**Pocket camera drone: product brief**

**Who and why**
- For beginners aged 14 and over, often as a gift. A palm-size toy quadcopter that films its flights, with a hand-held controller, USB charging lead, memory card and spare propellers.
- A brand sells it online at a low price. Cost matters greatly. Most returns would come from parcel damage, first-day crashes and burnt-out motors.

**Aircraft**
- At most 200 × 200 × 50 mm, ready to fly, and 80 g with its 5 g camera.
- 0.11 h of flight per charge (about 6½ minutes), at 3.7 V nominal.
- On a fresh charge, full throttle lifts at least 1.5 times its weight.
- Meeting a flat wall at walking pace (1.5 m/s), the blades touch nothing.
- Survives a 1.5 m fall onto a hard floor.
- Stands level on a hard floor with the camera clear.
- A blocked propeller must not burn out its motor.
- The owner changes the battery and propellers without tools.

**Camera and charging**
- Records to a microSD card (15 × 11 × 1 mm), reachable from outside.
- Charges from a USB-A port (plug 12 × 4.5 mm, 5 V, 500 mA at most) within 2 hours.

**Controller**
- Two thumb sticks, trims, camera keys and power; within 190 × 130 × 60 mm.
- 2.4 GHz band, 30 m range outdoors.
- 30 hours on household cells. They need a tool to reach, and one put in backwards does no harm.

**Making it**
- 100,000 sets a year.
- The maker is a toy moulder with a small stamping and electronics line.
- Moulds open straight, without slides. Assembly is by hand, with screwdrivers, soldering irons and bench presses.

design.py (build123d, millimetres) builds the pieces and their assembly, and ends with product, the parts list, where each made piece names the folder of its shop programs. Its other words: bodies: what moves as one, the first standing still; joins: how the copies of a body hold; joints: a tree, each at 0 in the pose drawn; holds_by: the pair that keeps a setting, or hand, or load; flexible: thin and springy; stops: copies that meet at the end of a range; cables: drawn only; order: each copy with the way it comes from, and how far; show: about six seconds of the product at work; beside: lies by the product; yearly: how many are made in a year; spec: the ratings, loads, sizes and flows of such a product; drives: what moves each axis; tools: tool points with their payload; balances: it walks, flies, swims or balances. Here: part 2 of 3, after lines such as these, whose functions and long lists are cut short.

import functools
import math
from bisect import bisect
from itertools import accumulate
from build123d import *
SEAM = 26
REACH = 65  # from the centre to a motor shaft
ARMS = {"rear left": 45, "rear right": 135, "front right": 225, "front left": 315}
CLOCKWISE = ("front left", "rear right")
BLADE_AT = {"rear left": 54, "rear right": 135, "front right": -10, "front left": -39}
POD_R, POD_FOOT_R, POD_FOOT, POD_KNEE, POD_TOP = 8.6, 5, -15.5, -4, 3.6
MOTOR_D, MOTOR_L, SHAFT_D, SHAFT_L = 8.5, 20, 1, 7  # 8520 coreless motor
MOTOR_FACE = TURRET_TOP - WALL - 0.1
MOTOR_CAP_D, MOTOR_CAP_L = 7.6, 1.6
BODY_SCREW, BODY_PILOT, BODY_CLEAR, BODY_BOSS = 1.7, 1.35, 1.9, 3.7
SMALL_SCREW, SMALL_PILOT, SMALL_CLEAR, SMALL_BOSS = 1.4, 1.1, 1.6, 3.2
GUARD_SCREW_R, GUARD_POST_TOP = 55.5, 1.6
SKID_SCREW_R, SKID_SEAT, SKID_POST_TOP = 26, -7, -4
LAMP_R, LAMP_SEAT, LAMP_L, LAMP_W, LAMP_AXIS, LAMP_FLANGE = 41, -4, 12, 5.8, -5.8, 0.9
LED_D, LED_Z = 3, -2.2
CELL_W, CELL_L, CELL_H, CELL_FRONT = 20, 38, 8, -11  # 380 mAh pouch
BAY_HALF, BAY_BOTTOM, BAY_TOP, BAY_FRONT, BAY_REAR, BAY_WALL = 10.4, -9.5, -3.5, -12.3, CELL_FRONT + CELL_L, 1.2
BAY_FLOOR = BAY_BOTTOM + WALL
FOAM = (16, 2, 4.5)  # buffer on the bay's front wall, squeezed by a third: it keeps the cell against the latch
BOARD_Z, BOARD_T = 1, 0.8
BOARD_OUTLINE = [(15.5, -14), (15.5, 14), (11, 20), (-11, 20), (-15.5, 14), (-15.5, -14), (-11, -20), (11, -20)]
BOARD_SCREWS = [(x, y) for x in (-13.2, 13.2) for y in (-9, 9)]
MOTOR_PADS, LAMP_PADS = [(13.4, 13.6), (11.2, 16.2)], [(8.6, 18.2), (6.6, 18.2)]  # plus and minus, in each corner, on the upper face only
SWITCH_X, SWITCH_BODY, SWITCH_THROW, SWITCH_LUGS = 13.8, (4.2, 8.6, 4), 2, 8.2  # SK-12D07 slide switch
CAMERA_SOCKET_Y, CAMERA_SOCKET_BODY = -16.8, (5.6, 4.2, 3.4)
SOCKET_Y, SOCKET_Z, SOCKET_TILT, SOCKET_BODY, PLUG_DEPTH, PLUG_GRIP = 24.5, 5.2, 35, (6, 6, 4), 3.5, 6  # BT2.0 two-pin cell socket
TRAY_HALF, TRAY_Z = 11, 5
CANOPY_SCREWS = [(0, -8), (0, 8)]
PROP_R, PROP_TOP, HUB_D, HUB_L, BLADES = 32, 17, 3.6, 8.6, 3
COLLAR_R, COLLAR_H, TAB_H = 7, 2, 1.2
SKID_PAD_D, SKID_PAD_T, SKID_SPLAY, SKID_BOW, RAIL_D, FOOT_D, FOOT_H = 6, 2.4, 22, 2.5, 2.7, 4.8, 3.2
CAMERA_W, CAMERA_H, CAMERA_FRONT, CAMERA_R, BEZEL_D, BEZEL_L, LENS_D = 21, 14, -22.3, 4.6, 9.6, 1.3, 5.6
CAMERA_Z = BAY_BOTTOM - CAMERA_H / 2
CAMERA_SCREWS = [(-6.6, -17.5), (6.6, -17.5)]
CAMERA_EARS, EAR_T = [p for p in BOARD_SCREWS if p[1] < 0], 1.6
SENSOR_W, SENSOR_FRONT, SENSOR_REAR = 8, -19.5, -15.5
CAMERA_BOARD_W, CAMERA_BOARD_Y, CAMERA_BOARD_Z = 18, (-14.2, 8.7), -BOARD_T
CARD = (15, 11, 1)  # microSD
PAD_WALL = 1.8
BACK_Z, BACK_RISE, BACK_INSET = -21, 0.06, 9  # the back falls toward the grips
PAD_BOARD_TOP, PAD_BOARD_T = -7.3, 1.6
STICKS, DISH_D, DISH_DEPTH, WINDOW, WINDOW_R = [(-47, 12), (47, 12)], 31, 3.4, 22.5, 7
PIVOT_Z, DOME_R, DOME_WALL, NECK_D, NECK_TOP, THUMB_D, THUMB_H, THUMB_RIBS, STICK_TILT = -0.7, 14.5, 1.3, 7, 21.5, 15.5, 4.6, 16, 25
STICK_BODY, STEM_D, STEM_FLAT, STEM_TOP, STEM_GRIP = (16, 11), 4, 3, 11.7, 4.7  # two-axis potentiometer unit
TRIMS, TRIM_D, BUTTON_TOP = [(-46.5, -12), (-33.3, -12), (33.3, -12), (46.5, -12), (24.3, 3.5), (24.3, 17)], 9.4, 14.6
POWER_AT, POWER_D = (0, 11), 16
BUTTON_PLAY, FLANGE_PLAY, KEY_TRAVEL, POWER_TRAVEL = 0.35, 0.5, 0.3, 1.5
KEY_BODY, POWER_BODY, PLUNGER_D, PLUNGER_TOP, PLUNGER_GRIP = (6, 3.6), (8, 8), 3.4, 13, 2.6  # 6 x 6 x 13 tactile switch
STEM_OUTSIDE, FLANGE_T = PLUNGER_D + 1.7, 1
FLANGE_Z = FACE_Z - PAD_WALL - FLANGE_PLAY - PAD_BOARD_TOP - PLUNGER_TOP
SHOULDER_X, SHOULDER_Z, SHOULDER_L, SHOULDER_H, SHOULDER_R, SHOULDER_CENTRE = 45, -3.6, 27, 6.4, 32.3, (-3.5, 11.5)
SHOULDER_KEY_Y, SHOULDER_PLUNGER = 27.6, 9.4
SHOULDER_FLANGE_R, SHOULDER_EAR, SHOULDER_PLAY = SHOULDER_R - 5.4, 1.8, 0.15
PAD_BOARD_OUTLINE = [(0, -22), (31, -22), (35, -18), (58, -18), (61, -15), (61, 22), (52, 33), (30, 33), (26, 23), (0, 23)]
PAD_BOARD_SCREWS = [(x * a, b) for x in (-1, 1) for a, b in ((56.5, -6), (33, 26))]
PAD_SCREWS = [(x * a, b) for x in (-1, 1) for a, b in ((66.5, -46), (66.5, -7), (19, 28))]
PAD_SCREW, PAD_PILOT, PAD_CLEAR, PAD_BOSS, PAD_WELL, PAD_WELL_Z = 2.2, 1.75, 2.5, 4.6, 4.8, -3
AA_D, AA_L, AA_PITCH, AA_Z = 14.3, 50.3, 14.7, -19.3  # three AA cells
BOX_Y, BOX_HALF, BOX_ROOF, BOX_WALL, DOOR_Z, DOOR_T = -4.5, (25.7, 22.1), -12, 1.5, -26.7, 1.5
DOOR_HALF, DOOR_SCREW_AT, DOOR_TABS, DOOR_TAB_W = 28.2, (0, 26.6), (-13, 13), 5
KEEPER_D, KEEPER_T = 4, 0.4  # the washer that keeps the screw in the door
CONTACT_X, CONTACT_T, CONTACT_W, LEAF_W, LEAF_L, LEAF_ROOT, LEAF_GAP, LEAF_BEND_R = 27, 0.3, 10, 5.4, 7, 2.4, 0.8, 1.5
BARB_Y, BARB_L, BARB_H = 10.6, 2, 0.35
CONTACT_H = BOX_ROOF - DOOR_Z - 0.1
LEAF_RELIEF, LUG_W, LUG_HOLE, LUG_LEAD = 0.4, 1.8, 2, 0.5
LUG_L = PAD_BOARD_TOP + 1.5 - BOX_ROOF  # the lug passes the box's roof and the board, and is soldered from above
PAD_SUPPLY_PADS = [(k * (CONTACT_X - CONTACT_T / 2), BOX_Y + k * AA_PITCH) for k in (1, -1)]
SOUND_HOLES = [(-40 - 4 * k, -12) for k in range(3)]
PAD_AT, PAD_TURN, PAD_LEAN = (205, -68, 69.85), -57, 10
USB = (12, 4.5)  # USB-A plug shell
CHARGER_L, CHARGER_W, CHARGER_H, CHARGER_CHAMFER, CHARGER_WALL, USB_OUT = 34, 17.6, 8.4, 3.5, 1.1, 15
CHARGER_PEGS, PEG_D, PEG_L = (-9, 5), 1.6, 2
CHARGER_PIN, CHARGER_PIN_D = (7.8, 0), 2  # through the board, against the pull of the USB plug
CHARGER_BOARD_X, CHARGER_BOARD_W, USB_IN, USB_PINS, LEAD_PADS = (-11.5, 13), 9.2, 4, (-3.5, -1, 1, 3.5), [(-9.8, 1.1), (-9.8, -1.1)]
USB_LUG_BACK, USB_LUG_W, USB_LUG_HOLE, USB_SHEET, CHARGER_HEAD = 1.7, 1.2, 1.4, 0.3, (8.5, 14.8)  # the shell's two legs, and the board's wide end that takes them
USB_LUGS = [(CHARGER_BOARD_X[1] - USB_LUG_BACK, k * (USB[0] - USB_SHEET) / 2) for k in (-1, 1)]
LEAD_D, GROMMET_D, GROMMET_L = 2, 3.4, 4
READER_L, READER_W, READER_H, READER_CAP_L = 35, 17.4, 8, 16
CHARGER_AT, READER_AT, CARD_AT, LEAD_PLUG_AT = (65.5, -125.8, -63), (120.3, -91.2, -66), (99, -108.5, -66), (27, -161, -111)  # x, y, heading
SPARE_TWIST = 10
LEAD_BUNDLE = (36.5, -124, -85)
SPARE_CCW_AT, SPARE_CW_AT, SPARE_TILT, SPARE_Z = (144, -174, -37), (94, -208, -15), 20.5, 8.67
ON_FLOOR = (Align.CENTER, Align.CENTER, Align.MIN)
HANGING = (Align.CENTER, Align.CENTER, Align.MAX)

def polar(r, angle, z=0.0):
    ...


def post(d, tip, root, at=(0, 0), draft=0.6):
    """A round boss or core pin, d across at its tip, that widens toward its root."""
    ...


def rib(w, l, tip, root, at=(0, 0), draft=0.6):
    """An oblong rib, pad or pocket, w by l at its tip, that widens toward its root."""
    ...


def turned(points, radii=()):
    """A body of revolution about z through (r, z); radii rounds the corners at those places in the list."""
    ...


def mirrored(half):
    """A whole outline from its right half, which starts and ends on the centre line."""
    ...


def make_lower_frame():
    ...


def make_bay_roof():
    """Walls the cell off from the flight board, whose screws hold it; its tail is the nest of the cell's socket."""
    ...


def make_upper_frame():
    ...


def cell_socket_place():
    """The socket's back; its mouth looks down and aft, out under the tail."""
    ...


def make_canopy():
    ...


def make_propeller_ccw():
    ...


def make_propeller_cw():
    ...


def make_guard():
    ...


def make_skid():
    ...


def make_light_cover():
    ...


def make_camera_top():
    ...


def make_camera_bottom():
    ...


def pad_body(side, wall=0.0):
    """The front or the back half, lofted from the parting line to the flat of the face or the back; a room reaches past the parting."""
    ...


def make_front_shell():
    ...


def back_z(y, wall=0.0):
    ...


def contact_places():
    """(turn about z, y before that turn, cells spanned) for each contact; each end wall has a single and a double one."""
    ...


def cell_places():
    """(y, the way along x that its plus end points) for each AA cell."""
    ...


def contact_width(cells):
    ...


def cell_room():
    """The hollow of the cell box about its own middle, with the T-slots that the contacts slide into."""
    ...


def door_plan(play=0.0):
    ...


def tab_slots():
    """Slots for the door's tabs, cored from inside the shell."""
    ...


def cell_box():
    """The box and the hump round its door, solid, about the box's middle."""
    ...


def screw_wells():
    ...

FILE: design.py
def shoulder_notches():
    return [rib(SHOULDER_L + 0.8, 16, SHOULDER_Z - SHOULDER_H / 2 - 0.4, 1, (x, 37)) for x in (-SHOULDER_X, SHOULDER_X)]


def shoulder_stops():
    """A rib at each end of a shoulder button's notch, just ahead of the button's flange: pressed at one end, the button hinges on the rib at the other."""
    with BuildPart(mode=Mode.PRIVATE) as stops:
        add([rib(1.2, 20, -0.6, BACK_Z / 1.5, (SHOULDER_X + way * (SHOULDER_L / 2 + 1.15), 37)) for way in (-1, 1)])
        add(pad_body(-1, PAD_WALL / 2), mode=Mode.INTERSECT)
        add(post(2 * (SHOULDER_FLANGE_R + SHOULDER_PLAY) - 0.15, BACK_Z / 1.4, 0, (SHOULDER_X + SHOULDER_CENTRE[0], SHOULDER_CENTRE[1]), 0.5), mode=Mode.SUBTRACT)
    return [*stops.solids(), *(stop.mirror(Plane.YZ) for stop in stops.solids())]


def make_rear_shell():
    under = PAD_BOARD_TOP - PAD_BOARD_T
    with BuildPart(mode=Mode.PRIVATE) as posts:
        add([*(post(PAD_WELL + 2.4, 0, 1.5 * BACK_Z, at) for at in PAD_SCREWS), *(post(PAD_BOSS, under, 1.5 * BACK_Z, at) for at in PAD_BOARD_SCREWS)])
        add(pad_body(-1, PAD_WALL / 2), mode=Mode.INTERSECT)
    with BuildPart() as shell:
        add(pad_body(-1))
        add(pad_body(-1, PAD_WALL), mode=Mode.SUBTRACT)
        add([*posts.solids(), *shoulder_stops(), Pos(0, BOX_Y) * cell_box()])
        add([*screw_wells(),
             *(post(PAD_CLEAR, PAD_WELL_Z - 1, 1, at, 0.3) for at in PAD_SCREWS),
             *(post(PAD_BOSS + 0.2, -1, 1, at, 5) for at in PAD_SCREWS),  # seats of the front shell's posts
             *(post(PAD_PILOT - 0.15, back_z(at[1], PAD_WALL + 0.2), under + 1, at) for at in PAD_BOARD_SCREWS),
             *shoulder_notches(),
             *(post(1.6, 1.5 * BACK_Z, BACK_Z + 4, at, 0.3) for at in SOUND_HOLES)], mode=Mode.SUBTRACT)
        with BuildSketch(Plane.XY.offset(DOOR_Z)) as recess:
            add(door_plan(0.2))
        with Locations((0, BOX_Y)):
            add([cell_room(), Solid.extrude(recess.sketch.face(), (0, 0, -3)), *tab_slots(),
                 post(PAD_PILOT, DOOR_Z + 5.8, DOOR_Z - 1, DOOR_SCREW_AT, 0.3), post(KEEPER_D + 0.4, DOOR_Z + KEEPER_T + 0.1, DOOR_Z - 1, DOOR_SCREW_AT),
                 *(rib(1, LUG_W + 0.6, BOX_ROOF - 0.5, BOX_ROOF + BOX_WALL + 1, (way * (CONTACT_X - 0.5), way * AA_PITCH)) for way in (-1, 1))], mode=Mode.SUBTRACT)
    return shell.part


def make_door():
    with BuildPart() as door:
        with BuildSketch() as plan:
            add(door_plan())
            with Locations(DOOR_SCREW_AT):
                Circle(PAD_CLEAR / 2, mode=Mode.SUBTRACT)
        extrude(plan.sketch, amount=-DOOR_T)
        with Locations(*[(x, -BOX_HALF[1] + 0.2, 0) for x in DOOR_TABS]):
            Box(DOOR_TAB_W, 2.6, 1.2, align=ON_FLOOR)
        # Thumb grooves
        with Locations(*[(0, 12 + 2.5 * k, -DOOR_T) for k in range(3)]):
            Box(14, 1.2, 0.6, mode=Mode.SUBTRACT)
    return door.part


def leaf_angle():
    """How far a contact's leaf stands out to reach the cell."""
    reach = CONTACT_X - CONTACT_T - AA_L / 2
    return min((k / 10 for k in range(300)), key=lambda a: abs(LEAF_BEND_R * (1 - math.cos(math.radians(a))) + LEAF_L * math.sin(math.radians(a)) - reach))


def leaf_allowance():
    return math.radians(leaf_angle()) * (LEAF_BEND_R + CONTACT_T / 2)


def leaf_places(cells):
    return [(k - (cells - 1) / 2) * AA_PITCH for k in range(cells)]


def lug_outline():
    """A single contact's lug; its tip is tapered, to find the hole in the board."""
    half = [(LUG_W / 2, CONTACT_H), (LUG_W / 2, CONTACT_H + LUG_L - 2 * LUG_LEAD), (LUG_W / 2 - LUG_LEAD, CONTACT_H + LUG_L)]
    return [*half, *((-x, y) for x, y in half[::-1])]


def contact(cells):
    """A plate in the XY plane, with a leaf for each cell that rises toward +z; y runs from the door to the roof."""
    angle, root = leaf_angle(), LEAF_ROOT
    leaves = leaf_places(cells)
    flat = leaf_allowance() + LEAF_L
    with BuildPart() as part:
        with BuildSketch() as plate:
            Rectangle(contact_width(cells), CONTACT_H, align=(Align.CENTER, Align.MIN))
            if cells == 1:
                Polygon(*lug_outline(), align=None)
            # Barbs that bite into the slot
            edge = contact_width(cells) / 2
            Polygon((edge + BARB_H, BARB_Y), (edge, BARB_Y + BARB_L), (-edge, BARB_Y + BARB_L), (-edge - BARB_H, BARB_Y), align=None)
            with Locations(*[(x, root - LEAF_RELIEF) for x in leaves]):
                Rectangle(LEAF_W + 2 * LEAF_GAP, flat + LEAF_GAP + LEAF_RELIEF, align=(Align.CENTER, Align.MIN), mode=Mode.SUBTRACT)
            with Locations(*[(x, 0) for x in leaves]):
                Rectangle(LEAF_W, root, align=(Align.CENTER, Align.MIN))
        extrude(plate.sketch, amount=CONTACT_T)
        for x in leaves:
            with BuildSketch(Plane.YZ.offset(x)) as leaf:
                with BuildLine():
                    bend = JernArc((root, CONTACT_T / 2), (1, 0), LEAF_BEND_R + CONTACT_T / 2, angle)
                    PolarLine(bend @ 1, LEAF_L, angle)
                trace(line_width=CONTACT_T)
            extrude(leaf.sketch, amount=LEAF_W / 2, both=True)
    return part.part


def make_single_contact():
    return contact(1)


def make_double_contact():
    return contact(2)


def make_stick_dome():
    inner, rim = DOME_R - DOME_WALL, 10
    with BuildPart() as dome:
        with BuildSketch(Plane.XZ) as shell:
            Circle(DOME_R)
            Circle(inner, mode=Mode.SUBTRACT)
            with Locations((0, DOME_R * math.sin(math.radians(rim)))):
                Rectangle(DOME_R, DOME_R, align=(Align.MIN, Align.MIN), mode=Mode.INTERSECT)
        revolve(shell.sketch, Axis.Z)
        add(post(NECK_D - 1.6, NECK_TOP, inner + 0.3, draft=3))
        add(post(STEM_D + 2.8, STEM_TOP - STEM_GRIP, inner + 0.3))
        # Socket, 0.05 tight on the stem and its flat; the thumb cap's screw goes in from above
        with BuildSketch(Plane.XY.offset(STEM_TOP)) as socket:
            Circle(STEM_D / 2 - 0.025)
            Rectangle(STEM_D, STEM_FLAT - 0.05, mode=Mode.INTERSECT)
        extrude(socket.sketch, amount=-STEM_GRIP, mode=Mode.SUBTRACT)
        add(post(BODY_PILOT, STEM_TOP + 1.2, NECK_TOP + 1, draft=0.3), mode=Mode.SUBTRACT)
        with Locations((NECK_D / 2 - 1.4, 0, NECK_TOP - 1.5)):
            Box(2, NECK_D, 2, align=(Align.MIN, Align.CENTER, Align.MIN), mode=Mode.SUBTRACT)
    return dome.part


def make_thumb_cap():
    r, top = THUMB_D / 2, THUMB_H - 1.5
    with BuildPart() as cap:
        add(turned([(0, 0), (4.2, 0), (r - 1.4, 0.9), (r - 1.3, -1.5), (r, -1.5), (r - 0.2, top), (r - 1.6, top), (2.2, top - 0.7), (0, top - 0.7)], [(5, 0.9)]))
        # Ring with a flat that keys it on the dome's neck
        add(post(NECK_D + 0.9, -1.4, 0.5))
        with BuildSketch() as seat:
            Circle(NECK_D / 2 - 0.65)
            with Locations((NECK_D / 2 - 1.35, 0)):
                Rectangle(2, NECK_D, align=(Align.MIN, Align.CENTER), mode=Mode.SUBTRACT)
        extrude(seat.sketch, amount=-2, mode=Mode.SUBTRACT)
        add(post(3.5, 1.2, top + 1), mode=Mode.SUBTRACT)
        add(post(BODY_CLEAR, -1, top, draft=0.3), mode=Mode.SUBTRACT)
        with Locations((0, 0, top - 0.6)), PolarLocations(5.1, THUMB_RIBS):
            Box(2.6, 0.6, 0.7, align=ON_FLOOR)
    return cap.part


def plunger_socket(roof):
    """The bore of a button's stem: a push fit on the plunger, with a lead-in and a shoulder, cored on up to the roof. The button's flange keeps a loose one on."""
    r = PLUNGER_D / 2 - 0.025
    return turned([(0, roof), (1.3, roof), (1.4, 0), (r, 0), (r, 0.3 - PLUNGER_GRIP), (r + 0.2, -PLUNGER_GRIP), (0, -PLUNGER_GRIP)])


def button(d):
    """A round cap about the top of its switch's plunger: domed, hollow, with a flange behind the shell."""
    top, low, r = BUTTON_TOP - PAD_BOARD_TOP - PLUNGER_TOP, FLANGE_Z - FLANGE_T, d / 2
    with BuildPart() as cap:
        add(turned([(0, top - 1.3), (r - 1.05, top - 1.5), (r - 1, low), (r + 1, low), (r + 1, FLANGE_Z), (r, FLANGE_Z), (r - 0.05, top - 0.3), (r / 3, top), (0, top)], [(6, 0.8), (7, 2 * d)]))
        add(post(STEM_OUTSIDE, -PLUNGER_GRIP, top - 1))
        add(plunger_socket(top - 1.3), mode=Mode.SUBTRACT)
    return cap.part


def make_trim_button():
    return button(TRIM_D)


def make_power_button():
    return button(POWER_D)


def shoulder_arc(r):
    """A drum about the centre of the shoulder's curve, in the button's frame: z along the plunger, from its tip."""
    return Solid.make_cylinder(r, 20, Plane((SHOULDER_CENTRE[0], -10, SHOULDER_CENTRE[1] - SHOULDER_KEY_Y - SHOULDER_PLUNGER), z_dir=(0, 1, 0)))


def make_shoulder_button():
    with BuildPart() as cap:
        add(rib(SHOULDER_L - 0.2, SHOULDER_H - 0.2, 8, -12))
        add(shoulder_arc(SHOULDER_R), mode=Mode.INTERSECT)
        fillet(cap.faces().filter_by(GeomType.CYLINDER)[0].edges(), 1.4)
        with BuildPart():
            add(rib(SHOULDER_L + 2 * SHOULDER_EAR, SHOULDER_H - 1, 8, -12))
            add(shoulder_arc(SHOULDER_FLANGE_R), mode=Mode.INTERSECT)
        add(shoulder_arc(SHOULDER_FLANGE_R - 1.2), mode=Mode.SUBTRACT)
        with BuildPart(mode=Mode.SUBTRACT):
            add(rib(SHOULDER_L - 2.6, SHOULDER_H - 2.4, 8, -12))
            add(shoulder_arc(SHOULDER_R - 1.3), mode=Mode.INTERSECT)
        add(Rot(Z=90) * post(STEM_OUTSIDE, -PLUNGER_GRIP, 5.6))
        add(plunger_socket(5), mode=Mode.SUBTRACT)
    return cap.part


# ---- Charging lead


def charger_body(wall=0.0):
    """The lower half of the charger's case; a room reaches past the parting."""
    l, w, c, past = CHARGER_L / 2 - wall, CHARGER_W / 2 - wall, CHARGER_CHAMFER - 0.6 * wall, 1.0 * bool(wall)
    with BuildPart(mode=Mode.PRIVATE) as half:
        with BuildSketch(Plane.XY.offset(past)) as plan:
            Polygon((l, -w), (l, w), (c - l, w), (-l, w - c), (-l, c - w), (c - l, -w), align=None)
        extrude(plan.sketch, amount=wall - past - CHARGER_H / 2, taper=1.5)
        fillet(half.edges().group_by(Axis.Z)[0], 1.4 - wall)
    return half.part


def charger_notches():
    """Ways for the USB plug and the lead's grommet."""
    return [Solid.make_box(4, USB[0] + 0.2, USB[1] + 0.2, Plane((CHARGER_L / 2 - 2, -USB[0] / 2 - 0.1, -USB[1] / 2 - 0.1))), Solid.make_cylinder(GROMMET_D / 2, 4, Plane.YZ.offset(-CHARGER_L / 2 - 2))]


def make_charger_half():
    floor = (CHARGER_WALL - CHARGER_H) / 2
    with BuildPart() as half:
        add(charger_body())
        add(charger_body(CHARGER_WALL), mode=Mode.SUBTRACT)
        # Pegs on one side and sockets on the other locate two like halves, which are glued
        y = CHARGER_W / 2 - 2.3
        for x in CHARGER_PEGS:
            add([post(3.7, 0, floor, (x, y)), post(3.7, 0, floor, (x, -y))])
            add(turned([(0, 0), (PEG_D / 2, 0), (PEG_D / 2, PEG_L - 0.3), (PEG_D / 2 - 0.3, PEG_L), (0, PEG_L)]).moved(Pos(x, y)))
            add(post(PEG_D + 0.2, -PEG_L - 0.6, 1, (x, -y), 0.1), mode=Mode.SUBTRACT)
            for way in (-1, 1):
                add(rib(1, 1.6, -BOARD_T / 2, floor, (x, way * (CHARGER_BOARD_W / 2))))
        add([post(CHARGER_PIN_D + 1.2, -BOARD_T / 2, floor, CHARGER_PIN), post(CHARGER_PIN_D, -0.05, floor, CHARGER_PIN)])
        # A saddle behind the wall clamps the USB plug's shell
        add(rib(1, USB[0] + 2.4, 0, floor, (CHARGER_BOARD_X[1] + 0.8, 0)))
        add(rib(1.4, USB[0] + 0.1, -USB[1] / 2, 1, (CHARGER_BOARD_X[1] + 0.8, 0)), mode=Mode.SUBTRACT)
        add(charger_notches(), mode=Mode.SUBTRACT)
    return half.part


# ---- Boards, bare


def board(outline, thickness, holes=(), d=0.0, legs=(), leg_d=0.0):
    """holes take screws or a pin; legs are the plated holes that take the lugs of other pieces."""
    with BuildPart() as part:
        with BuildSketch() as plan:
            Polygon(*outline, align=None)
            fillet(plan.vertices(), 1)
            for places, size in ((holes, d), (legs, leg_d)):
                if places:
                    with Locations(*places):
                        Circle(size / 2, mode=Mode.SUBTRACT)
        extrude(plan.sketch, amount=thickness, dir=(0, 0, 1))
    return part.part


def oblong(x0, x1, y0, y1):
    return [(x0, y0), (x1, y0), (x1, y1), (x0, y1)]


def make_flight_board():
    return board(BOARD_OUTLINE, BOARD_T, BOARD_SCREWS, SMALL_CLEAR)


def make_camera_board():
    return board(oblong(-CAMERA_BOARD_W / 2, CAMERA_BOARD_W / 2, *CAMERA_BOARD_Y), BOARD_T)


def make_transmitter_board():
    return board(mirrored(PAD_BOARD_OUTLINE)[1:len(PAD_BOARD_OUTLINE) - 1] + mirrored(PAD_BOARD_OUTLINE)[len(PAD_BOARD_OUTLINE):], PAD_BOARD_T, PAD_BOARD_SCREWS, PAD_CLEAR, PAD_SUPPLY_PADS, LUG_HOLE)


def make_charger_board():
    (back, front), (neck, width) = CHARGER_BOARD_X, CHARGER_HEAD
    half = [(front, width / 2), (neck, width / 2), (neck, CHARGER_BOARD_W / 2), (back, CHARGER_BOARD_W / 2)]
    return board([*half, *((x, -y) for x, y in half[::-1])], BOARD_T, [CHARGER_PIN], CHARGER_PIN_D + 0.2, USB_LUGS, USB_LUG_HOLE)


# ---- Bought parts


def screw(d, length):
    """A pan-head tapping screw with a cross recess."""
    r, h = 0.95 * d, 0.83 * d
    with BuildPart() as part:
        add(turned([(0, -length), (0.1 * d, -length), (d / 2, 0.8 * d - length), (d / 2, 0), (r, 0), (r, 0.58 * h), (0.65 * d, h), (0, h)]))
        with Locations((0, 0, h)), PolarLocations(0, 2, 0, 180):
            Box(d, 0.22 * d, h, mode=Mode.SUBTRACT)
    return part.part


def make_motor():
    """The can, its front face at z = 0, with the plastic brush cap below."""
    r, cap, bore = MOTOR_D / 2, MOTOR_CAP_D / 2, SHAFT_D / 2 + 0.02
    with BuildPart() as can:
        add(turned([(0, -MOTOR_L), (cap, -MOTOR_L), (cap, MOTOR_CAP_L - MOTOR_L), (r, MOTOR_CAP_L - MOTOR_L), (r, 0), (1.3, 0), (1.3, 0.6), (bore, 0.6),
                    (bore, -2), (3.8, -2), (3.8, -16), (bore, -16), (bore, -18.5), (0, -18.5)], [(4, 0.5)]))
    return can.part


def make_motor_rotor():
    """The shaft with its ironless winding."""
    r = SHAFT_D / 2
    with BuildPart() as rotor:
        add(turned([(0, -18.45), (r, -18.45), (r, -15.8), (3.6, -15.8), (3.6, -2.2), (3.2, -2.2), (3.2, -15), (r, -15), (r, SHAFT_L - 0.15), (r - 0.15, SHAFT_L), (0, SHAFT_L)]))
    return rotor.part


def make_led():
    with BuildPart() as led:
        add(turned([(0, 0), (1.9, 0), (1.9, 1), (LED_D / 2, 1), (LED_D / 2, 5.16), (0, 5.16)], [(4, 1.45)]))
        with Locations((-1.27, 0, 0), (1.27, 0, 0)):
            Box(0.5, 0.5, 4, align=HANGING)
    return led.part


def make_cell():
    with BuildPart() as cell:
        Box(CELL_W, CELL_L, CELL_H, align=(Align.CENTER, Align.MIN, Align.MIN))
        fillet(cell.edges().filter_by(Axis.Y), 2)
    return cell.part


def make_foam_pad():
    with BuildPart() as pad:
        Box(*FOAM, align=(Align.CENTER, Align.MIN, Align.MIN))
    return pad.part


def make_keeper():
    """Its bore is drawn at the thread's diameter: the screw cuts its way in, and the washer then turns with it."""
    with BuildPart() as washer:
        Cylinder(KEEPER_D / 2, KEEPER_T, align=ON_FLOOR)
        Hole(PAD_SCREW / 2)
    return washer.part


def socket(w, l, h, depth):
    """A keyed socket housing along +y from its back; its mouth is a wall of 0.7 inside."""
    with BuildPart() as part:
        Box(w, l, h, align=(Align.CENTER, Align.MIN, Align.CENTER))
        with Locations((0, l, 0)):
            Box(w - 1.4, depth, h - 1.4, align=(Align.CENTER, Align.MAX, Align.CENTER), mode=Mode.SUBTRACT)
            Box(1.2, depth, h / 2 - 0.3, align=(Align.CENTER, Align.MAX, Align.MAX), mode=Mode.SUBTRACT)
    return part.part


def plug(w, l, h, depth, grip):
    """The plug of that socket, 0.02 tight, in the socket's frame."""
    with BuildPart() as part:
        with Locations((0, l - depth, 0)):
            Box(w - 1.38, depth + grip, h - 1.38, align=(Align.CENTER, Align.MIN, Align.CENTER))
            Box(1, depth + grip, h / 2 - 0.4, align=(Align.CENTER, Align.MIN, Align.MAX))
    return part.part


def make_switch():
    """Hangs under the board; its knob runs in a slot toward +x."""
    with BuildPart() as part:
        Box(*SWITCH_BODY, align=HANGING)
        with Locations((-0.5, 0, -SWITCH_BODY[2] / 2)):
            Box(1.6, 4 + SWITCH_THROW, 2.6, mode=Mode.SUBTRACT)
            Box(4, 2.1 + SWITCH_THROW, 2.1, align=(Align.MIN, Align.CENTER, Align.CENTER), mode=Mode.SUBTRACT)
    return part.part


def make_switch_knob():
    with BuildPart() as part:
        with Locations((-0.5, -SWITCH_THROW / 2, -SWITCH_BODY[2] / 2)):
            Box(1.5, 4, 2.5)
            Box(6.2, 2, 2, align=(Align.MIN, Align.CENTER, Align.CENTER))
    return part.part


def make_lens_module():
    """About the lens's axis, in the camera's frame."""
    with BuildPart() as module:
        with Locations((0, SENSOR_FRONT, 0)):
            Box(SENSOR_W, SENSOR_REAR - SENSOR_FRONT, SENSOR_W, align=(Align.CENTER, Align.MIN, Align.CENTER))
        nose = SENSOR_FRONT - CAMERA_FRONT + BEZEL_L - 0.2
        with Locations(Pos(0, SENSOR_FRONT) * Rot(X=90)):
            add(turned([(0, 0), (3.5, 0), (3.5, 1.5), (LENS_D / 2 - 0.1, 1.5), (LENS_D / 2 - 0.1, nose), (1.8, nose), (1.2, nose - 0.5), (0, nose - 0.3)]))
    return module.part


def key_body(w, h, travel):
    """A push switch on z = 0, with the room of its plunger."""
    with BuildPart() as part:
        Box(w, w, h, align=ON_FLOOR)
        add(turned([(0, h - 1.6 - travel), (2.3, h - 1.6 - travel), (2.3, h - 0.6), (PLUNGER_D / 2 + 0.05, h - 0.6), (PLUNGER_D / 2 + 0.05, h), (0, h)]), mode=Mode.SUBTRACT)
    return part.part


def key_plunger(h, top):
    with BuildPart() as part:
        add(turned([(0, h - 1.6), (2.25, h - 1.6), (2.25, h - 0.6), (PLUNGER_D / 2, h - 0.6), (PLUNGER_D / 2, top), (0, top)]))
    return part.part


def make_shoulder_key():
    """The same switch on its side: z along the plunger, the board below -y."""
    with BuildPart() as part:
        add(key_body(*KEY_BODY, KEY_TRAVEL))
        with Locations((0, -KEY_BODY[0] / 2, 0)):
            Box(7, SHOULDER_Z - PAD_BOARD_TOP - KEY_BODY[0] / 2, KEY_BODY[1], align=(Align.CENTER, Align.MAX, Align.MIN))
    return part.part


def make_stick_base():
    """About the pivot: the cage, with a potentiometer on two sides."""
    (w, h), low = STICK_BODY, PAD_BOARD_TOP - PIVOT_Z
    with BuildPart() as base:
        with Locations((0, 0, low)):
            Box(w, w, h, align=ON_FLOOR)
        with Locations((0, 0, low)), PolarLocations(w / 2 + 1.2, 2, 180, 180):
            Box(2.4, 9, h - 1, align=ON_FLOOR)
        Sphere(5.3, mode=Mode.SUBTRACT)
        Cylinder(1.03, w - 2, rotation=(0, 90, 0), mode=Mode.SUBTRACT)
        add(turned([(0, 0), (2.3, 0), (2.3 + 5 * math.tan(math.radians(STICK_TILT + 2)), 5), (0, 5)]), mode=Mode.SUBTRACT)
    return base.part


def make_stick_yoke():
    """The gimbal ring: it turns in the cage about x, and the stem turns in it about y."""
    with BuildPart() as yoke:
        Cylinder(4.9, 3)
        Cylinder(1, STICK_BODY[0] - 2.1, rotation=(0, 90, 0))
        Sphere(4.05, mode=Mode.SUBTRACT)
        Cylinder(0.83, 12, rotation=(90, 0, 0), mode=Mode.SUBTRACT)
    return yoke.part


def make_stick_stem():
    with BuildPart() as stem:
        Sphere(4)
        Cylinder(0.8, 9.6, rotation=(90, 0, 0))
        Cylinder(STEM_D / 2, STEM_TOP - STEM_GRIP - 0.5, align=ON_FLOOR)
        with BuildSketch() as flats:
            Circle(STEM_D / 2)
            Rectangle(STEM_D, STEM_FLAT, mode=Mode.INTERSECT)
        extrude(flats.sketch, amount=STEM_TOP)
    return stem.part


def make_aa_cell():
    with BuildPart() as cell:
        add(turned([(0, 0), (AA_D / 2, 0), (AA_D / 2, AA_L - 1.2), (2.55, AA_L - 1.2), (2.55, AA_L), (0, AA_L)], [(1, 0.45), (2, 0.45)]))
    return cell.part


def usb_plug(length):
    """A USB-A plug along +x from its back: shell, tongue and four windows."""
    w, h = USB
    with BuildPart() as part:
        Box(length, w, h, align=(Align.MIN, Align.CENTER, Align.CENTER))
        with Locations((length, 0, 0)):
            Box(9, w - 0.6, h / 2 - 0.3, align=(Align.MAX, Align.CENTER, Align.MIN), mode=Mode.SUBTRACT)
        with Locations(*[(length - x, y, h / 2) for x in (6, 11) for y in (-3, 3)]):
            Box(2, 2.4, 0.7, mode=Mode.SUBTRACT)
    return part.part


def make_charger_plug():
    with BuildPart() as part:
        add(usb_plug(USB_IN + USB_OUT))
        with Locations(*[(0, y, BOARD_T / 2) for y in USB_PINS]):
            Box(2.6, 0.9, USB_SHEET, align=(Align.MAX, Align.CENTER, Align.MIN))
        # The shell's sides run on over the board, and each has a leg through it
        for x, y in USB_LUGS:
            with Locations((0, y, BOARD_T / 2)):
                Box(USB_LUG_BACK + 1.2, USB_SHEET, (USB[1] - BOARD_T) / 2, align=(Align.MAX, Align.CENTER, Align.MIN))
                with Locations((-USB_LUG_BACK, 0)):
                    Box(USB_LUG_W, USB_SHEET, BOARD_T + 1.2, align=HANGING)
    return part.part


def make_grommet():
    """Along +z from the case's outer face; its groove sits in the wall."""
    r, inner = GROMMET_D / 2, -CHARGER_WALL - 0.15
    with BuildPart() as part:
        add(turned([(LEAD_D / 2, inner - 1), (r + 0.9, inner - 1), (r + 0.9, inner), (r, inner), (r, 0.05), (r + 1, 0.05), (r + 1, 1.2), (r + 0.1, 1.2), (r + 0.1, 2), (r + 0.7, 2),
                    (r + 0.6, 3), (r, 3), (r - 0.1, GROMMET_L), (LEAD_D / 2, GROMMET_L)]))
    return part.part


def make_lead_boot():
    """The moulded boot of the lead's socket, along +x from where the cable enters."""
    with BuildPart() as boot:
        with BuildSketch() as plan:
            Polygon((0, -2.5), (2, -4), (5, -4), (5, -3.2), (6, -3.2), (6, -4.4), (17, -5.4), (21, -5.4), (21, 5.4), (17, 5.4), (6, 4.4), (6, 3.2), (5, 3.2), (5, 4), (2, 4), (0, 2.5), align=None)
        extrude(plan.sketch, amount=6)
        with Locations((17, 0, 0.8)):
            Box(5, 8.6, 4.8, align=(Align.MIN, Align.CENTER, Align.MIN), mode=Mode.SUBTRACT)
            Box(5, 7, 6, align=(Align.MIN, Align.CENTER, Align.MIN), mode=Mode.SUBTRACT)
        add(make_lead_socket(), mode=Mode.SUBTRACT)
    return boot.part


def make_lead_socket():
    """Its mouth takes the cell's two-pin BT2.0 plug."""
    w, l, h = SOCKET_BODY
    with BuildPart() as part:
        with Locations(Pos(17, 0, 3.2) * Rot(Z=-90)):
            Box(8.6, l + 1, 4.8, align=(Align.CENTER, Align.MIN, Align.CENTER))
            with Locations((0, 1, 0)):
                Box(w, l, h, align=(Align.CENTER, Align.MIN, Align.CENTER), mode=Mode.SUBTRACT)
                add(socket(w, l, h, PLUG_DEPTH))
            Box(9.6, 1, 3, align=(Align.CENTER, Align.MIN, Align.CENTER))  # the flange that the boot is moulded round
    return part.part


def make_card():
    l, w, t = CARD
    with BuildPart() as card:
        with BuildSketch() as plan:
            Polygon((-l / 2, -w / 2), (-1, -w / 2), (-1, 0.7 - w / 2), (0.2, 0.7 - w / 2), (0.9, -w / 2), (1.9, -w / 2), (3.2, 1.3 - w / 2), (l / 2, 1.3 - w / 2), (l / 2, w / 2), (-l / 2, w / 2), align=None)
        extrude(plan.sketch, amount=0.75)
        with Locations((-l / 2, 0, 0)):
            Box(2, w, t, align=(Align.MIN, Align.CENTER, Align.MIN))
    return card.part


def make_reader():
    with BuildPart() as reader:
        Box(READER_L, READER_W, READER_H)
        fillet(reader.edges().filter_by(Axis.Z).group_by(Axis.X)[0], 2.5)
        fillet([e for e in reader.edges() if abs(e.center().Z) > READER_H / 2 - 0.1 and e.center().X < READER_L / 2 - 0.1], 1.2)
        with Locations((-READER_L / 2, 0, 0)):
            Box(24, CARD[1] + 0.4, CARD[2] + 0.3, mode=Mode.SUBTRACT)
    return reader.part


def make_reader_cap():
    with BuildPart() as cap:
        Box(READER_CAP_L, READER_W - 0.6, READER_H - 0.6, align=(Align.MIN, Align.CENTER, Align.CENTER))
        fillet(cap.edges().filter_by(Axis.X), 1.2)
        Box(READER_CAP_L - 1.2, *USB, align=(Align.MIN, Align.CENTER, Align.CENTER), mode=Mode.SUBTRACT)
    return cap.part


# ---- Where things stand

AIR = Pos(0, 0, SEAM)
CAMERA = AIR * Pos(0, 0, CAMERA_Z)
PAD = Pos(PAD_AT) * Rot(Z=PAD_TURN) * Rot(X=90 - PAD_LEAN)
BOX = PAD * Pos(0, BOX_Y)
CHARGER, READER, CARD_PLACE, LEAD_PLUG = (Pos(x, y, z) * Rot(Z=a) for (x, y, a), z in ((CHARGER_AT, CHARGER_H / 2), (READER_AT, READER_H / 2), (CARD_AT, 0), (LEAD_PLUG_AT, 0)))
ON_ARM = {name: AIR * Rot(Z=angle) for name, angle in ARMS.items()}
ON_POD = {name: place * Pos(REACH, 0) for name, place in ON_ARM.items()}
ANTICLOCKWISE = tuple(name for name in ARMS if name not in CLOCKWISE)
FRONT, REAR = (tuple(name for name in ARMS if name.startswith(end)) for end in ("front", "rear"))
SHOULDERS = [PAD * Pos(way * SHOULDER_X, SHOULDER_KEY_Y, SHOULDER_Z) * Rot(X=-90) * Rot(Z=180) for way in (-1, 1)]
CELL_SOCKET = AIR * cell_socket_place()
CAMERA_SOCKET = AIR * Pos(0, CAMERA_SOCKET_Y, BOARD_Z) * Rot(X=-90)
FLIP = Rot(X=180)


def at(place, *point):
    return [round(v, 3) for v in (place * Pos(*point)).position]


def way(place, *vector):
    return [round(v, 5) for v in (place * Pos(*vector)).position - place.position]


def spare(x, y, heading, hand):
    return Pos(x, y, SPARE_Z) * Rot(Z=heading) * Rot(Y=-SPARE_TILT) * Rot(Z=hand * SPARE_TWIST)


def contact_place(turn, y):
    return BOX * Rot(Z=turn) * Plane((CONTACT_X, y, BOX_ROOF - CONTACT_H), x_dir=(0, -1, 0), z_dir=(-1, 0, 0)).location


def copies(name, count, first=1):
    return [f"{name}-{k}" for k in range(first, first + count)]


def lead(d, finish, place, points, start=None, end=None):
    """A wire through points in the frame of place."""
    through = [["frame", at(place, *p)] for p in points]
    for stop, heading in ((through[0], start), (through[-1], end)):
        if heading:
            stop.append(way(place, *heading))
    return {"d": d, "finish": finish, "through": through}


def arm_leads(name):
    """The motor's and the lamp's pair in one arm; points are (along the arm, toward the craft's long axis, height)."""
    x, y = (math.copysign(1, v) for v in tuple(polar(1, ARMS[name]))[:2])
    spot = lambda r, side, z: (x * (r - side) / math.sqrt(2), y * (r + side) / math.sqrt(2), z)
    pad = lambda p: (x * p[0], y * p[1], BOARD_Z + BOARD_T)
    colours = ("red plastic", "blue plastic") if name in CLOCKWISE else ("white plastic", "black plastic")
    out = []
    for side, colour, to, over in zip((-1, 1), colours, MOTOR_PADS, (-1.2, 3.4)):
        run = [(61.1, 0.5, -13.6), (60.4, 0.6, -11.8), (59.6, 1.1, -8), (58.7, 1.9, -4.2), (56.5, 2.9, -1.5), (52, 3.1, -0.8), (41, 3.2, -0.3), (31, 3.2, 1.8), (25.5, 3.1, 3.9)]
        out.append(lead(0.6, colour, AIR, [*(spot(r, side * s, z) for r, s, z in run), spot(21.6, over, 4.3), pad(to)]))
    runs = ([(LAMP_R, 1.3, 1.9), (35, 2.2, 2.7), (28, 4.3, 2.7), (23.5, 5.1, 3.4), (20.6, 6, 3.5)], [(LAMP_R, -1.3, 1), (37.5, 0.6, 0.9), (34, 2.4, 1.2), (28, 4.9, 1.5), (23, 6, 2.6), (19.4, 7.3, 3.5)])
    return out + [lead(0.45, colour, AIR, [*(spot(*p) for p in run), pad(to)]) for run, colour, to in zip(runs, ("red plastic", "black plastic"), LAMP_PADS)]


def cell_lead(x, colour):
    """One core of the cell's own lead: it curls from the plug round to the cell's end."""
    grip = cell_socket_place() * Pos(x, SOCKET_BODY[1] + PLUG_GRIP)
    curl = [grip * Pos(0, 1, -4) * Rot(X=-(205 - SOCKET_TILT) * k / 5) * Pos(0, 0, 4) for k in range(6)]
    return lead(1.3, colour, AIR, [*(tuple(p.position) for p in (grip, *curl)), (x, BAY_REAR, BAY_FLOOR + 2)], way(CELL_SOCKET, 0, 1, 0), (0, -1, 0))


def pigtail(x, pad, colour):
    """One core from the cell's socket over the flight board to its pad; both its ends stand still."""
    run = [(x, SOCKET_Y, SOCKET_Z), (x, 21.5, 6.2), (x - 1.2, 16, 4.4), (x - 4.4, 10 - x, 3.9), (x - 8.4, 5 - 2 * x, 3.9)]
    return lead(1.3, colour, AIR, [*run, (pad[0] + 1.2, pad[1] + 0.8, 3.6), (*pad, BOARD_Z + BOARD_T)], way(CELL_SOCKET, 0, -1, 0))

def camera_lead(k, pad, pin, colour):
    """One core of the camera's lead, from its pad to its pin, with half a twist and a loop in the case that lets the camera hang 25 mm down while it is plugged in."""
    r = 4.5
    loop = [(pad[0] + 1.2, pad[1] + 2.2, 2.4 + 0.7 * k), (0, 2 + r + k, 3.5), (r + k, 2, 3.8), (r, -1.5, 4 + k), (r - k, -5, 4.2), (1.3 - k, -11, 4.8), (pin, -14, 6.5), (pin, -16.2, 9)]
    return lead(0.6, colour, CAMERA, [(*pad, 0), *loop, (pin, CAMERA_SOCKET_Y, BOARD_Z - 5.5 - CAMERA_Z)], None, UP)


def bundle():
    start = Pos(*LEAD_BUNDLE[:2]) * Rot(Z=LEAD_BUNDLE[2])
    fold = lambda x, y, z, first: [tuple(Vector(x, y, z) + polar(3 * LEAD_D, first - 45 * k)) for k in range(5)]
    folds = [(-16, 3, 3.1), (0, 1, 3.1), (20, 3.5, 3.1), *fold(35, 0.5, 3.1, 90), (20, -3, 3.1), (0, -1.1, 3.1), (-20, -2.5, 3.6), *fold(-31, 1, 5.2, -90),
             (-18, 3.5, 5.4), (0, 1, 5.2), (18, 3, 5.2), *fold(33, 0, 5.2, 90), (18, -3, 5.2), (0, -1.1, 5.2), (-20, -4.5, 4.5), *fold(-32, -2, 3.1, -90),
             (-20, 1.5, 1.2), (0, 0, 1), (14, -3, 1), (25, -7.5, 1.6)]
    through = [["frame", at(CHARGER, CHARGER_BOARD_X[0] + 1.5, 0, 1.2), way(CHARGER, -1, 0, 0)], ["frame", at(CHARGER, -CHARGER_L / 2 + 2, 0, 0), way(CHARGER, -1, 0, 0)],
               ["frame", at(CHARGER, -CHARGER_L / 2 - GROMMET_L, 0, 0), way(CHARGER, -1, 0, 0)], ["frame", at(start, -24, 11, 3.4)],
               *(["frame", at(start, *p)] for p in folds), ["frame", at(LEAD_PLUG, 0, 0, 3), way(LEAD_PLUG, 1, 0, 0)]]
    tie = [(-1.5 + k / 5, 3.2 * math.cos(k * math.pi / 3), 4 + 3.4 * math.sin(k * math.pi / 3)) for k in range(16)]
    return [{"d": LEAD_D, "finish": "black plastic", "through": through}, lead(1, "black plastic", start, tie)]


def moulded(folder, material, finish, **more):
    return {"folder": folder, "material": material, "finish": finish, **more}


def bought(name, finish, material, grams):
    return {"bought": name, "finish": finish, "material": material, "grams": grams}


BLACK, GLOSS, RED, ORANGE, WHITE, SMOKE = "#1c1c1e plastic", "#0e0e10 plastic", "#ee2a2a plastic", "#ff8a10 plastic", "#e8e6e6 plastic", "#332c26 translucent plastic"
MOTOR = "coreless brushed motor 8520, 3.7 V 1.7 A, 2.8 A peak, 40000 rpm unloaded, 1 mm shaft"
SWITCH = "slide switch SK-12D07 0.5 A"
KEY, SIDE_KEY, POWER_KEY = "tactile switch 6 x 6 x 13, 50 mA", "right-angle tactile switch 6 x 6, 50 mA", "self-locking push switch 8 x 8, 0.3 A"
STICK = "two-axis joystick potentiometer 10k, spring centred"
THROTTLE = "two-axis throttle joystick potentiometer 10k, one axis held by a friction leaf, the other spring centred"
UNITS = ("Throttle", "Stick")  # the left and the right one
CELL_PLUG = "two-pin battery connector BT2.0 with solid 1 mm contacts, 9 A, 15 A peak"
READER_NAME, LEAD_NAME = "USB microSD card reader with cap", "two-pin BT2.0 socket in a moulded boot, on its lead"
NUMBER = {name: k + 1 for k, name in enumerate(ARMS)}
PROPELLER = {name: f"Propeller {hand}-{k + 1}" for hand, names in (("CW", CLOCKWISE), ("CCW", ANTICLOCKWISE)) for k, name in enumerate(names)}
COVERS, LAMPS = ([*copies(f"Green {kind}", 2), *copies(f"Red {kind}", 2)] for kind in ("light cover", "LED"))
UP, DOWN, OUT, BEHIND, TOP = [0, 0, 1], [0, 0, -1], way(PAD, 0, 0, 1), way(PAD, 0, 0, -1), way(PAD, 0, 1, 0)
SIDES = ("left", "right")
PUSHES = [*((f"trim {k}", f"Trim button-{k}", f"Trim plunger-{k}", f"Trim switch-{k}", at(PAD, *p, BUTTON_TOP), BEHIND, KEY_TRAVEL) for k, p in enumerate(TRIMS, 1)),
          ("power", "Power button-1", "Power plunger-1", "Power switch-1", at(PAD, *POWER_AT, BUTTON_TOP), BEHIND, POWER_TRAVEL),
          *((f"{side} shoulder", f"Shoulder button-{k}", f"Shoulder plunger-{k}", f"Shoulder switch-{k}", at(place, 0, 0, SHOULDER_PLUNGER), way(place, 0, 0, -1), KEY_TRAVEL)
            for k, (side, place) in enumerate(zip(SIDES, SHOULDERS), 1))]


def put(names, heading=None, travel=20):
    step = {"put": [names] if isinstance(names, str) else names}
    return {**step, "from": heading, "travel": travel} if heading else step


def rotors(turns, faster=()):
    return {name: 360 * (turns + (name in faster)) for name in ARMS}


if __name__ == "__main__":
    cw, ccw, guard, skid, cover, led = make_propeller_cw(), make_propeller_ccw(), make_guard(), make_skid(), make_light_cover(), make_led()
    motor, rotor, dome, thumb, trim, shoulder = make_motor(), make_motor_rotor(), make_stick_dome(), make_thumb_cap(), make_trim_button(), make_shoulder_button()
    single, double, aa, half = make_single_contact(), make_double_contact(), make_aa_cell(), make_charger_half()
    base, yoke, stem = make_stick_base(), make_stick_yoke(), make_stick_stem()
    key, plunger, side_key, side_plunger = key_body(*KEY_BODY, KEY_TRAVEL), key_plunger(KEY_BODY[1], PLUNGER_TOP), make_shoulder_key(), key_plunger(KEY_BODY[1], SHOULDER_PLUNGER)
    small, medium, long, case, short = screw(SMALL_SCREW, 4), screw(SMALL_SCREW, 5), screw(BODY_SCREW, 8), screw(PAD_SCREW, 9.5), screw(PAD_SCREW, 6.5)
    longest = screw(BODY_SCREW, 10)
    lamp = lambda name: ON_ARM[name] * Pos(LAMP_R, 0)
    hub = lambda name: Pos(polar(REACH, ARMS[name], SEAM + PROP_TOP)) * Rot(Z=BLADE_AT[name])
    pivots = [PAD * Pos(*p, PIVOT_Z) for p in STICKS]
    assembly = Compound(children=[
        AIR * make_lower_frame(),  # Lower frame-1
        AIR * make_upper_frame(),  # Upper frame-1
        AIR * make_canopy(),  # Canopy-1
        *[ON_POD[name] * Pos(0, 0, MOTOR_FACE) * motor for name in ARMS],  # Motor
        *[ON_POD[name] * Pos(0, 0, MOTOR_FACE) * rotor for name in ARMS],  # Motor rotor
        *[hub(name) * cw for name in CLOCKWISE],  # Propeller CW
        *[hub(name) * ccw for name in ANTICLOCKWISE],  # Propeller CCW
        *[ON_POD[name] * guard for name in ARMS],  # Guard
        *[AIR * Rot(Z=turn) * skid for turn in (0, 180)],  # Skid
        *[lamp(name) * cover for name in FRONT],  # Green light cover
        *[lamp(name) * cover for name in REAR],  # Red light cover
        *[lamp(name) * Pos(0, 0, LED_Z + 1) * Rot(Z=90) * FLIP * led for name in FRONT],  # Green LED
        *[lamp(name) * Pos(0, 0, LED_Z + 1) * Rot(Z=90) * FLIP * led for name in REAR],  # Red LED
        *[ON_ARM[name] * Pos(GUARD_SCREW_R, 0, POD_TOP + TAB_H) * long for name in ARMS],  # Guard screw
        *[ON_ARM[name] * Pos(SKID_SCREW_R, 0, SKID_SEAT - SKID_PAD_T) * FLIP * longest for name in ARMS],  # Skid screw
        *[AIR * Pos(*p, TRAY_Z) * FLIP * small for p in CANOPY_SCREWS],  # Canopy screw
        AIR * make_bay_roof(),  # Bay roof-1
        AIR * Pos(0, 0, BOARD_Z) * make_flight_board(),  # Flight board-1
        *[AIR * Pos(*p, BOARD_Z + BOARD_T) * medium for p in BOARD_SCREWS],  # Board screw
        AIR * Pos(SWITCH_X, 0, BOARD_Z) * make_switch(),  # Slide switch-1
        AIR * Pos(SWITCH_X, 0, BOARD_Z) * make_switch_knob(),  # Switch knob-1
        AIR * Pos(0, BAY_FRONT, BAY_FLOOR + 0.3) * make_foam_pad(),  # Foam pad-1
        AIR * Pos(0, CELL_FRONT, BAY_FLOOR) * make_cell(),  # Cell-1
        CELL_SOCKET * socket(*SOCKET_BODY, PLUG_DEPTH),  # Cell socket-1
        CELL_SOCKET * plug(*SOCKET_BODY, PLUG_DEPTH, PLUG_GRIP),  # Cell plug-1
        CAMERA_SOCKET * socket(*CAMERA_SOCKET_BODY, 3),  # Camera socket-1
        CAMERA_SOCKET * plug(*CAMERA_SOCKET_BODY, 3, 1.3),  # Camera plug-1
        CAMERA * make_camera_top(),  # Camera top-1
        CAMERA * Rot(Y=180) * make_camera_bottom(),  # Camera bottom-1
        CAMERA * make_lens_module(),  # Lens module-1
        CAMERA * Pos(0, 0, CAMERA_BOARD_Z) * make_camera_board(),  # Camera board-1
        *[CAMERA * Pos(*p, -2) * FLIP * medium for p in CAMERA_SCREWS],  # Camera screw
        *[AIR * Pos(*p, BAY_BOTTOM - EAR_T) * FLIP * medium for p in CAMERA_EARS],  # Mount screw
        PAD * make_rear_shell(),  # Rear shell-1
        PAD * make_front_shell(),  # Front shell-1
        BOX * Pos(0, 0, DOOR_Z) * make_door(),  # Battery door-1
        BOX * Pos(*DOOR_SCREW_AT, DOOR_Z - DOOR_T) * FLIP * short,  # Door screw-1
        BOX * Pos(*DOOR_SCREW_AT, DOOR_Z) * make_keeper(),  # Retaining washer-1
        *[PAD * Pos(*p, PAD_WELL_Z) * FLIP * case for p in PAD_SCREWS],  # Case screw
        *[contact_place(turn, y) * single for turn, y, cells in contact_places() if cells == 1],  # Single contact
        *[contact_place(turn, y) * double for turn, y, cells in contact_places() if cells == 2],  # Double contact
        *[BOX * Pos(0, y, AA_Z) * Rot(Y=90 * plus) * Pos(0, 0, -AA_L / 2) * aa for y, plus in cell_places()],  # AA cell
        PAD * Pos(0, 0, PAD_BOARD_TOP - PAD_BOARD_T) * make_transmitter_board(),  # Transmitter board-1
        *[PAD * Pos(*p, PAD_BOARD_TOP) * short for p in PAD_BOARD_SCREWS],  # Transmitter board screw
        pivots[0] * base,  # Throttle base-1
        pivots[0] * yoke,  # Throttle yoke-1
        pivots[0] * stem,  # Throttle stem-1
        pivots[1] * base,  # Stick base-1
        pivots[1] * yoke,  # Stick yoke-1
        pivots[1] * stem,  # Stick stem-1
        *[pivot * dome for pivot in pivots],  # Stick dome
        *[pivot * Pos(0, 0, NECK_TOP) * thumb for pivot in pivots],  # Thumb cap
        *[pivot * Pos(0, 0, NECK_TOP + 1.2) * long for pivot in pivots],  # Thumb screw
        *[PAD * Pos(*p, PAD_BOARD_TOP) * key for p in TRIMS],  # Trim switch
        *[PAD * Pos(*p, PAD_BOARD_TOP) * plunger for p in TRIMS],  # Trim plunger
        *[PAD * Pos(*p, PAD_BOARD_TOP + PLUNGER_TOP) * trim for p in TRIMS],  # Trim button
        PAD * Pos(*POWER_AT, PAD_BOARD_TOP) * key_body(*POWER_BODY, POWER_TRAVEL),  # Power switch-1
        PAD * Pos(*POWER_AT, PAD_BOARD_TOP) * key_plunger(POWER_BODY[1], PLUNGER_TOP),  # Power plunger-1
        PAD * Pos(*POWER_AT, PAD_BOARD_TOP + PLUNGER_TOP) * make_power_button(),  # Power button-1
        *[place * side_key for place in SHOULDERS],  # Shoulder switch
        *[place * side_plunger for place in SHOULDERS],  # Shoulder plunger
        *[place * Pos(0, 0, SHOULDER_PLUNGER) * Rot(Z=turn) * shoulder for place, turn in zip(SHOULDERS, (0, 180))],  # Shoulder button
        *[CHARGER * Rot(X=turn) * half for turn in (0, 180)],  # Charger half
        CHARGER * Pos(0, 0, -BOARD_T / 2) * make_charger_board(),  # Charger board-1
        CHARGER * Pos(CHARGER_L / 2 - USB_IN, 0) * make_charger_plug(),  # Charger plug-1
        CHARGER * Pos(-CHARGER_L / 2, 0) * Rot(Y=-90) * make_grommet(),  # Grommet-1
        LEAD_PLUG * make_lead_boot(),  # Lead boot-1
        LEAD_PLUG * make_lead_socket(),  # Lead socket-1
        CARD_PLACE * make_card(),  # Card-1
        READER * make_reader(),  # Card reader-1
        READER * Pos(READER_L / 2, 0) * usb_plug(13),  # Reader plug-1
        READER * Pos(READER_L / 2, 0) * make_reader_cap(),  # Reader cap-1
        spare(*SPARE_CW_AT, -1) * cw,  # Propeller CW-3
        spare(*SPARE_CCW_AT, 1) * ccw,  # Propeller CCW-3
    ])

product = {
    "name": "Toy camera quadcopter with transmitter",
    "yearly": 100000,
    "pieces": {
        "Lower frame": moulded("lower_frame", "ABS", BLACK),
        "Upper frame": moulded("upper_frame", "ABS", GLOSS),
        "Canopy": moulded("canopy", "ABS", GLOSS),
        "Bay roof": moulded("bay_roof", "ABS", BLACK),
        "Propeller CW": moulded("propeller_cw", "PP", RED),
        "Propeller CCW": moulded("propeller_ccw", "PP", RED),
        "Guard": moulded("guard", "PP", BLACK),
        "Skid": moulded("skid", "PA6", BLACK),
        "Green light cover": moulded("light_cover", "PS", "#55d02a plastic"),
        "Red light cover": moulded("light_cover", "PS", "#d8201c plastic"),
        "Camera top": moulded("camera_top", "ABS", WHITE),
        "Camera bottom": moulded("camera_bottom", "ABS", WHITE),
        "Rear shell": moulded("rear_shell", "ABS", BLACK),
        "Front shell": moulded("front_shell", "ABS", BLACK),
        "Battery door": moulded("battery_door", "ABS", BLACK),
        "Stick dome": moulded("stick_dome", "ABS", ORANGE),
        "Thumb cap": moulded("thumb_cap", "ABS", ORANGE),
        "Trim button": moulded("trim_button", "ABS", ORANGE),
        "Power button": moulded("power_button", "ABS", ORANGE),
        "Shoulder button": moulded("shoulder_button", "ABS", ORANGE),
        "Charger half": moulded("charger_half", "ABS", SMOKE),
        "Single contact": {"folder": "single_contact", "material": "spring steel", "finish": "nickel", "flexible": True},
        "Double contact": {"folder": "double_contact", "material": "spring steel", "finish": "nickel", "flexible": True},
        **{f"{name} board": {"folder": f"{name.lower()}_board", "material": "FR4", "finish": "green plastic"} for name in ("Flight", "Camera", "Transmitter", "Charger")},
        "Motor": bought(MOTOR, "nickel", "steel", 4.3),
        "Motor rotor": bought(MOTOR, "steel", "steel", 0.7),
        "Green LED": {"bought": "LED 3", "finish": "green plastic"},
        "Red LED": {"bought": "LED 3", "finish": "red plastic"},
        "Cell": bought("lithium polymer cell 3.7 V 380 mAh 30C, with a protection board that has its own thermistor", "aluminium", "aluminium", 10.5),
        "Foam pad": bought("self-adhesive soft PU foam pad 16 x 4.5 x 2", "dark grey plastic", "foam", 0.01),
        "Cell socket": bought(f"{CELL_PLUG}: socket on a 22 AWG pigtail", "white plastic", "PA6", 0.3),
        "Cell plug": bought(f"{CELL_PLUG}: plug of the cell's 22 AWG lead", "white plastic", "PA6", 0.25),
        "Camera socket": bought("three-pin 1.25 mm board socket", "white plastic", "PA6", 0.08),
        "Camera plug": bought("three-pin 1.25 mm plug", "white plastic", "PA6", 0.05),
        "Slide switch": bought(SWITCH, "steel", "steel", 0.35),
        "Switch knob": bought(SWITCH, "black plastic", "acetal (POM)", 0.05),
        "Lens module": bought("OV2640 camera module 2.8 V with JPEG output, lens and 24-pin flat cable", "#08080a plastic", "PC", 0.6),
        **{name: {"bought": f"TAPPING {size}", "finish": finish} for name, size, finish in (
            ("Guard screw", "1.7x8", "blackened steel"), ("Skid screw", "1.7x10", "blackened steel"), ("Canopy screw", "1.4x4", "nickel"), ("Board screw", "1.4x5", "nickel"),
            ("Camera screw", "1.4x5", "nickel"), ("Mount screw", "1.4x5", "nickel"), ("Door screw", "2.2x6.5", "nickel"), ("Case screw", "2.2x9.5", "nickel"),
            ("Transmitter board screw", "2.2x6.5", "nickel"), ("Thumb screw", "1.7x8", "nickel"))},
        "AA cell": {"bought": "CELL AA", "grams": 23},
        "Retaining washer": bought("nylon screw-retaining washer 4 x 0.4 for a 2.2 screw", "white plastic", "PA6", 0.01),
        **{f"{unit} {part}": bought(name, finish, material, grams) for unit, name in zip(UNITS, (THROTTLE, STICK))
           for part, finish, material, grams in (("base", "steel", "steel", 4), ("yoke", "white plastic", "acetal (POM)", 0.2), ("stem", "black plastic", "acetal (POM)", 0.5))},
        "Trim switch": bought(KEY, "black plastic", "PA6", 0.25),
        "Trim plunger": bought(KEY, "black plastic", "PA6", 0.12),
        "Shoulder switch": bought(SIDE_KEY, "black plastic", "PA6", 0.4),
        "Shoulder plunger": bought(SIDE_KEY, "black plastic", "PA6", 0.08),
        "Power switch": bought(POWER_KEY, "grey plastic", "PA6", 0.6),
        "Power plunger": bought(POWER_KEY, "white plastic", "acetal (POM)", 0.1),
        "Charger plug": bought("USB-A plug for board mounting with two through-hole shell legs, 5 V", "nickel", "steel", 1.8),
        "Grommet": bought("strain-relief grommet for a 2 mm lead", "black rubber", "TPE", 0.1),
        "Lead boot": bought(LEAD_NAME, BLACK, "PVC", 1.2),
        "Lead socket": bought(LEAD_NAME, "white plastic", "PA6", 0.3),
        "Card": bought("microSD card", BLACK, "PC", 0.25),
        "Card reader": bought(READER_NAME, BLACK, "ABS", 3),
        "Reader plug": bought(READER_NAME, "nickel", "steel", 1.5),
        "Reader cap": bought(READER_NAME, "clear", "PS", 0.8),
    },
    "bodies": {
        "frame": ["Lower frame-1"],
        **{f"{name} rotor": [f"Motor rotor-{NUMBER[name]}", PROPELLER[name]] for name in ARMS},
        "switch knob": ["Switch knob-1"],
        **{f"{side} yoke": [f"{unit} yoke-1"] for side, unit in zip(SIDES, UNITS)},
        **{f"{side} stick": [f"{unit} stem-1", *(f"{part}-{k}" for part in ("Stick dome", "Thumb cap", "Thumb screw"))] for k, (side, unit) in enumerate(zip(SIDES, UNITS), 1)},
        **{f"{name} button": [cap, plunger] for name, cap, plunger, *_ in PUSHES},
    },
    "joins": [
        *([PROPELLER[name], f"Motor rotor-{NUMBER[name]}", "press"] for name in ARMS),
        *([motor, "Lower frame-1", "press"] for motor in copies("Motor", 4)),
        *([lamp, cover, "glue"] for lamp, cover in zip(LAMPS, COVERS)),
        ["Slide switch-1", "Flight board-1", "solder"], ["Camera socket-1", "Flight board-1", "solder"], ["Foam pad-1", "Lower frame-1", "glue"],
        ["Cell-1", "Lower frame-1", "snap"], ["Cell plug-1", "Cell socket-1", "press"], ["Camera plug-1", "Camera socket-1", "press"],
        *([f"{unit} base-1", "Transmitter board-1", "solder"] for unit in UNITS),
        *([f"Stick dome-{k}", f"{unit} stem-1", "press"] for k, unit in enumerate(UNITS, 1)),
        *([contact, "Transmitter board-1", "solder"] for contact in copies("Single contact", 2)),
        *([switch, "Transmitter board-1", "solder"] for _, _, _, switch, *_ in PUSHES),
        *([cap, plunger, "press"] for _, cap, plunger, *_ in PUSHES),
        *([f"{kind} contact-{k}", "Rear shell-1", "press"] for kind in ("Single", "Double") for k in (1, 2)),
        ["Charger half-1", "Charger half-2", "glue"], ["Charger plug-1", "Charger board-1", "solder"],
    ],
    "joints": [
        *({"name": name, "type": "hinge", "on": "frame", "moves": f"{name} rotor", "at": at(ON_POD[name], 0, 0, MOTOR_FACE), "axis": DOWN if name in CLOCKWISE else UP} for name in ARMS),
        {"name": "switch", "type": "slide", "on": "frame", "moves": "switch knob", "at": at(AIR, SWITCH_X, 0, BOARD_Z - 2), "axis": [0, 1, 0], "range": [0, SWITCH_THROW],
         "holds_by": ["Switch knob-1", "Slide switch-1"]},
        # A stick tilts this far in any direction: its round gate doesn't let both axes reach their ends at once
        *({"name": name, "type": "hinge", "on": on, "moves": moves, "at": at(PAD, *STICKS[k - 1], PIVOT_Z), "axis": axis, "range": [-STICK_TILT, STICK_TILT], "holds_by": [f"{unit} {part}-1" for part in pair]}
          for k, side, unit, names in zip((1, 2), SIDES, UNITS, (("throttle", "yaw"), ("pitch", "roll")))
          for name, on, moves, axis, pair in ((names[0], "frame", f"{side} yoke", way(PAD, -1, 0, 0), ("yoke", "base")), (names[1], f"{side} yoke", f"{side} stick", TOP, ("stem", "yoke")))),
        *({"name": name, "type": "slide", "on": "frame", "moves": f"{name} button", "at": point, "axis": axis, "range": [0, travel], "holds_by": [plunger, switch]}
          for name, _, plunger, switch, point, axis, travel in PUSHES),
    ],
    "stops": [
        *({"joint": "switch", "at": end, "between": ["Switch knob-1", "Slide switch-1"]} for end in (0, SWITCH_THROW)),
        *({"joint": name, "at": end, "between": [plunger, switch]} for name, _, plunger, switch, _, _, travel in PUSHES for end in (0, travel)),
    ],
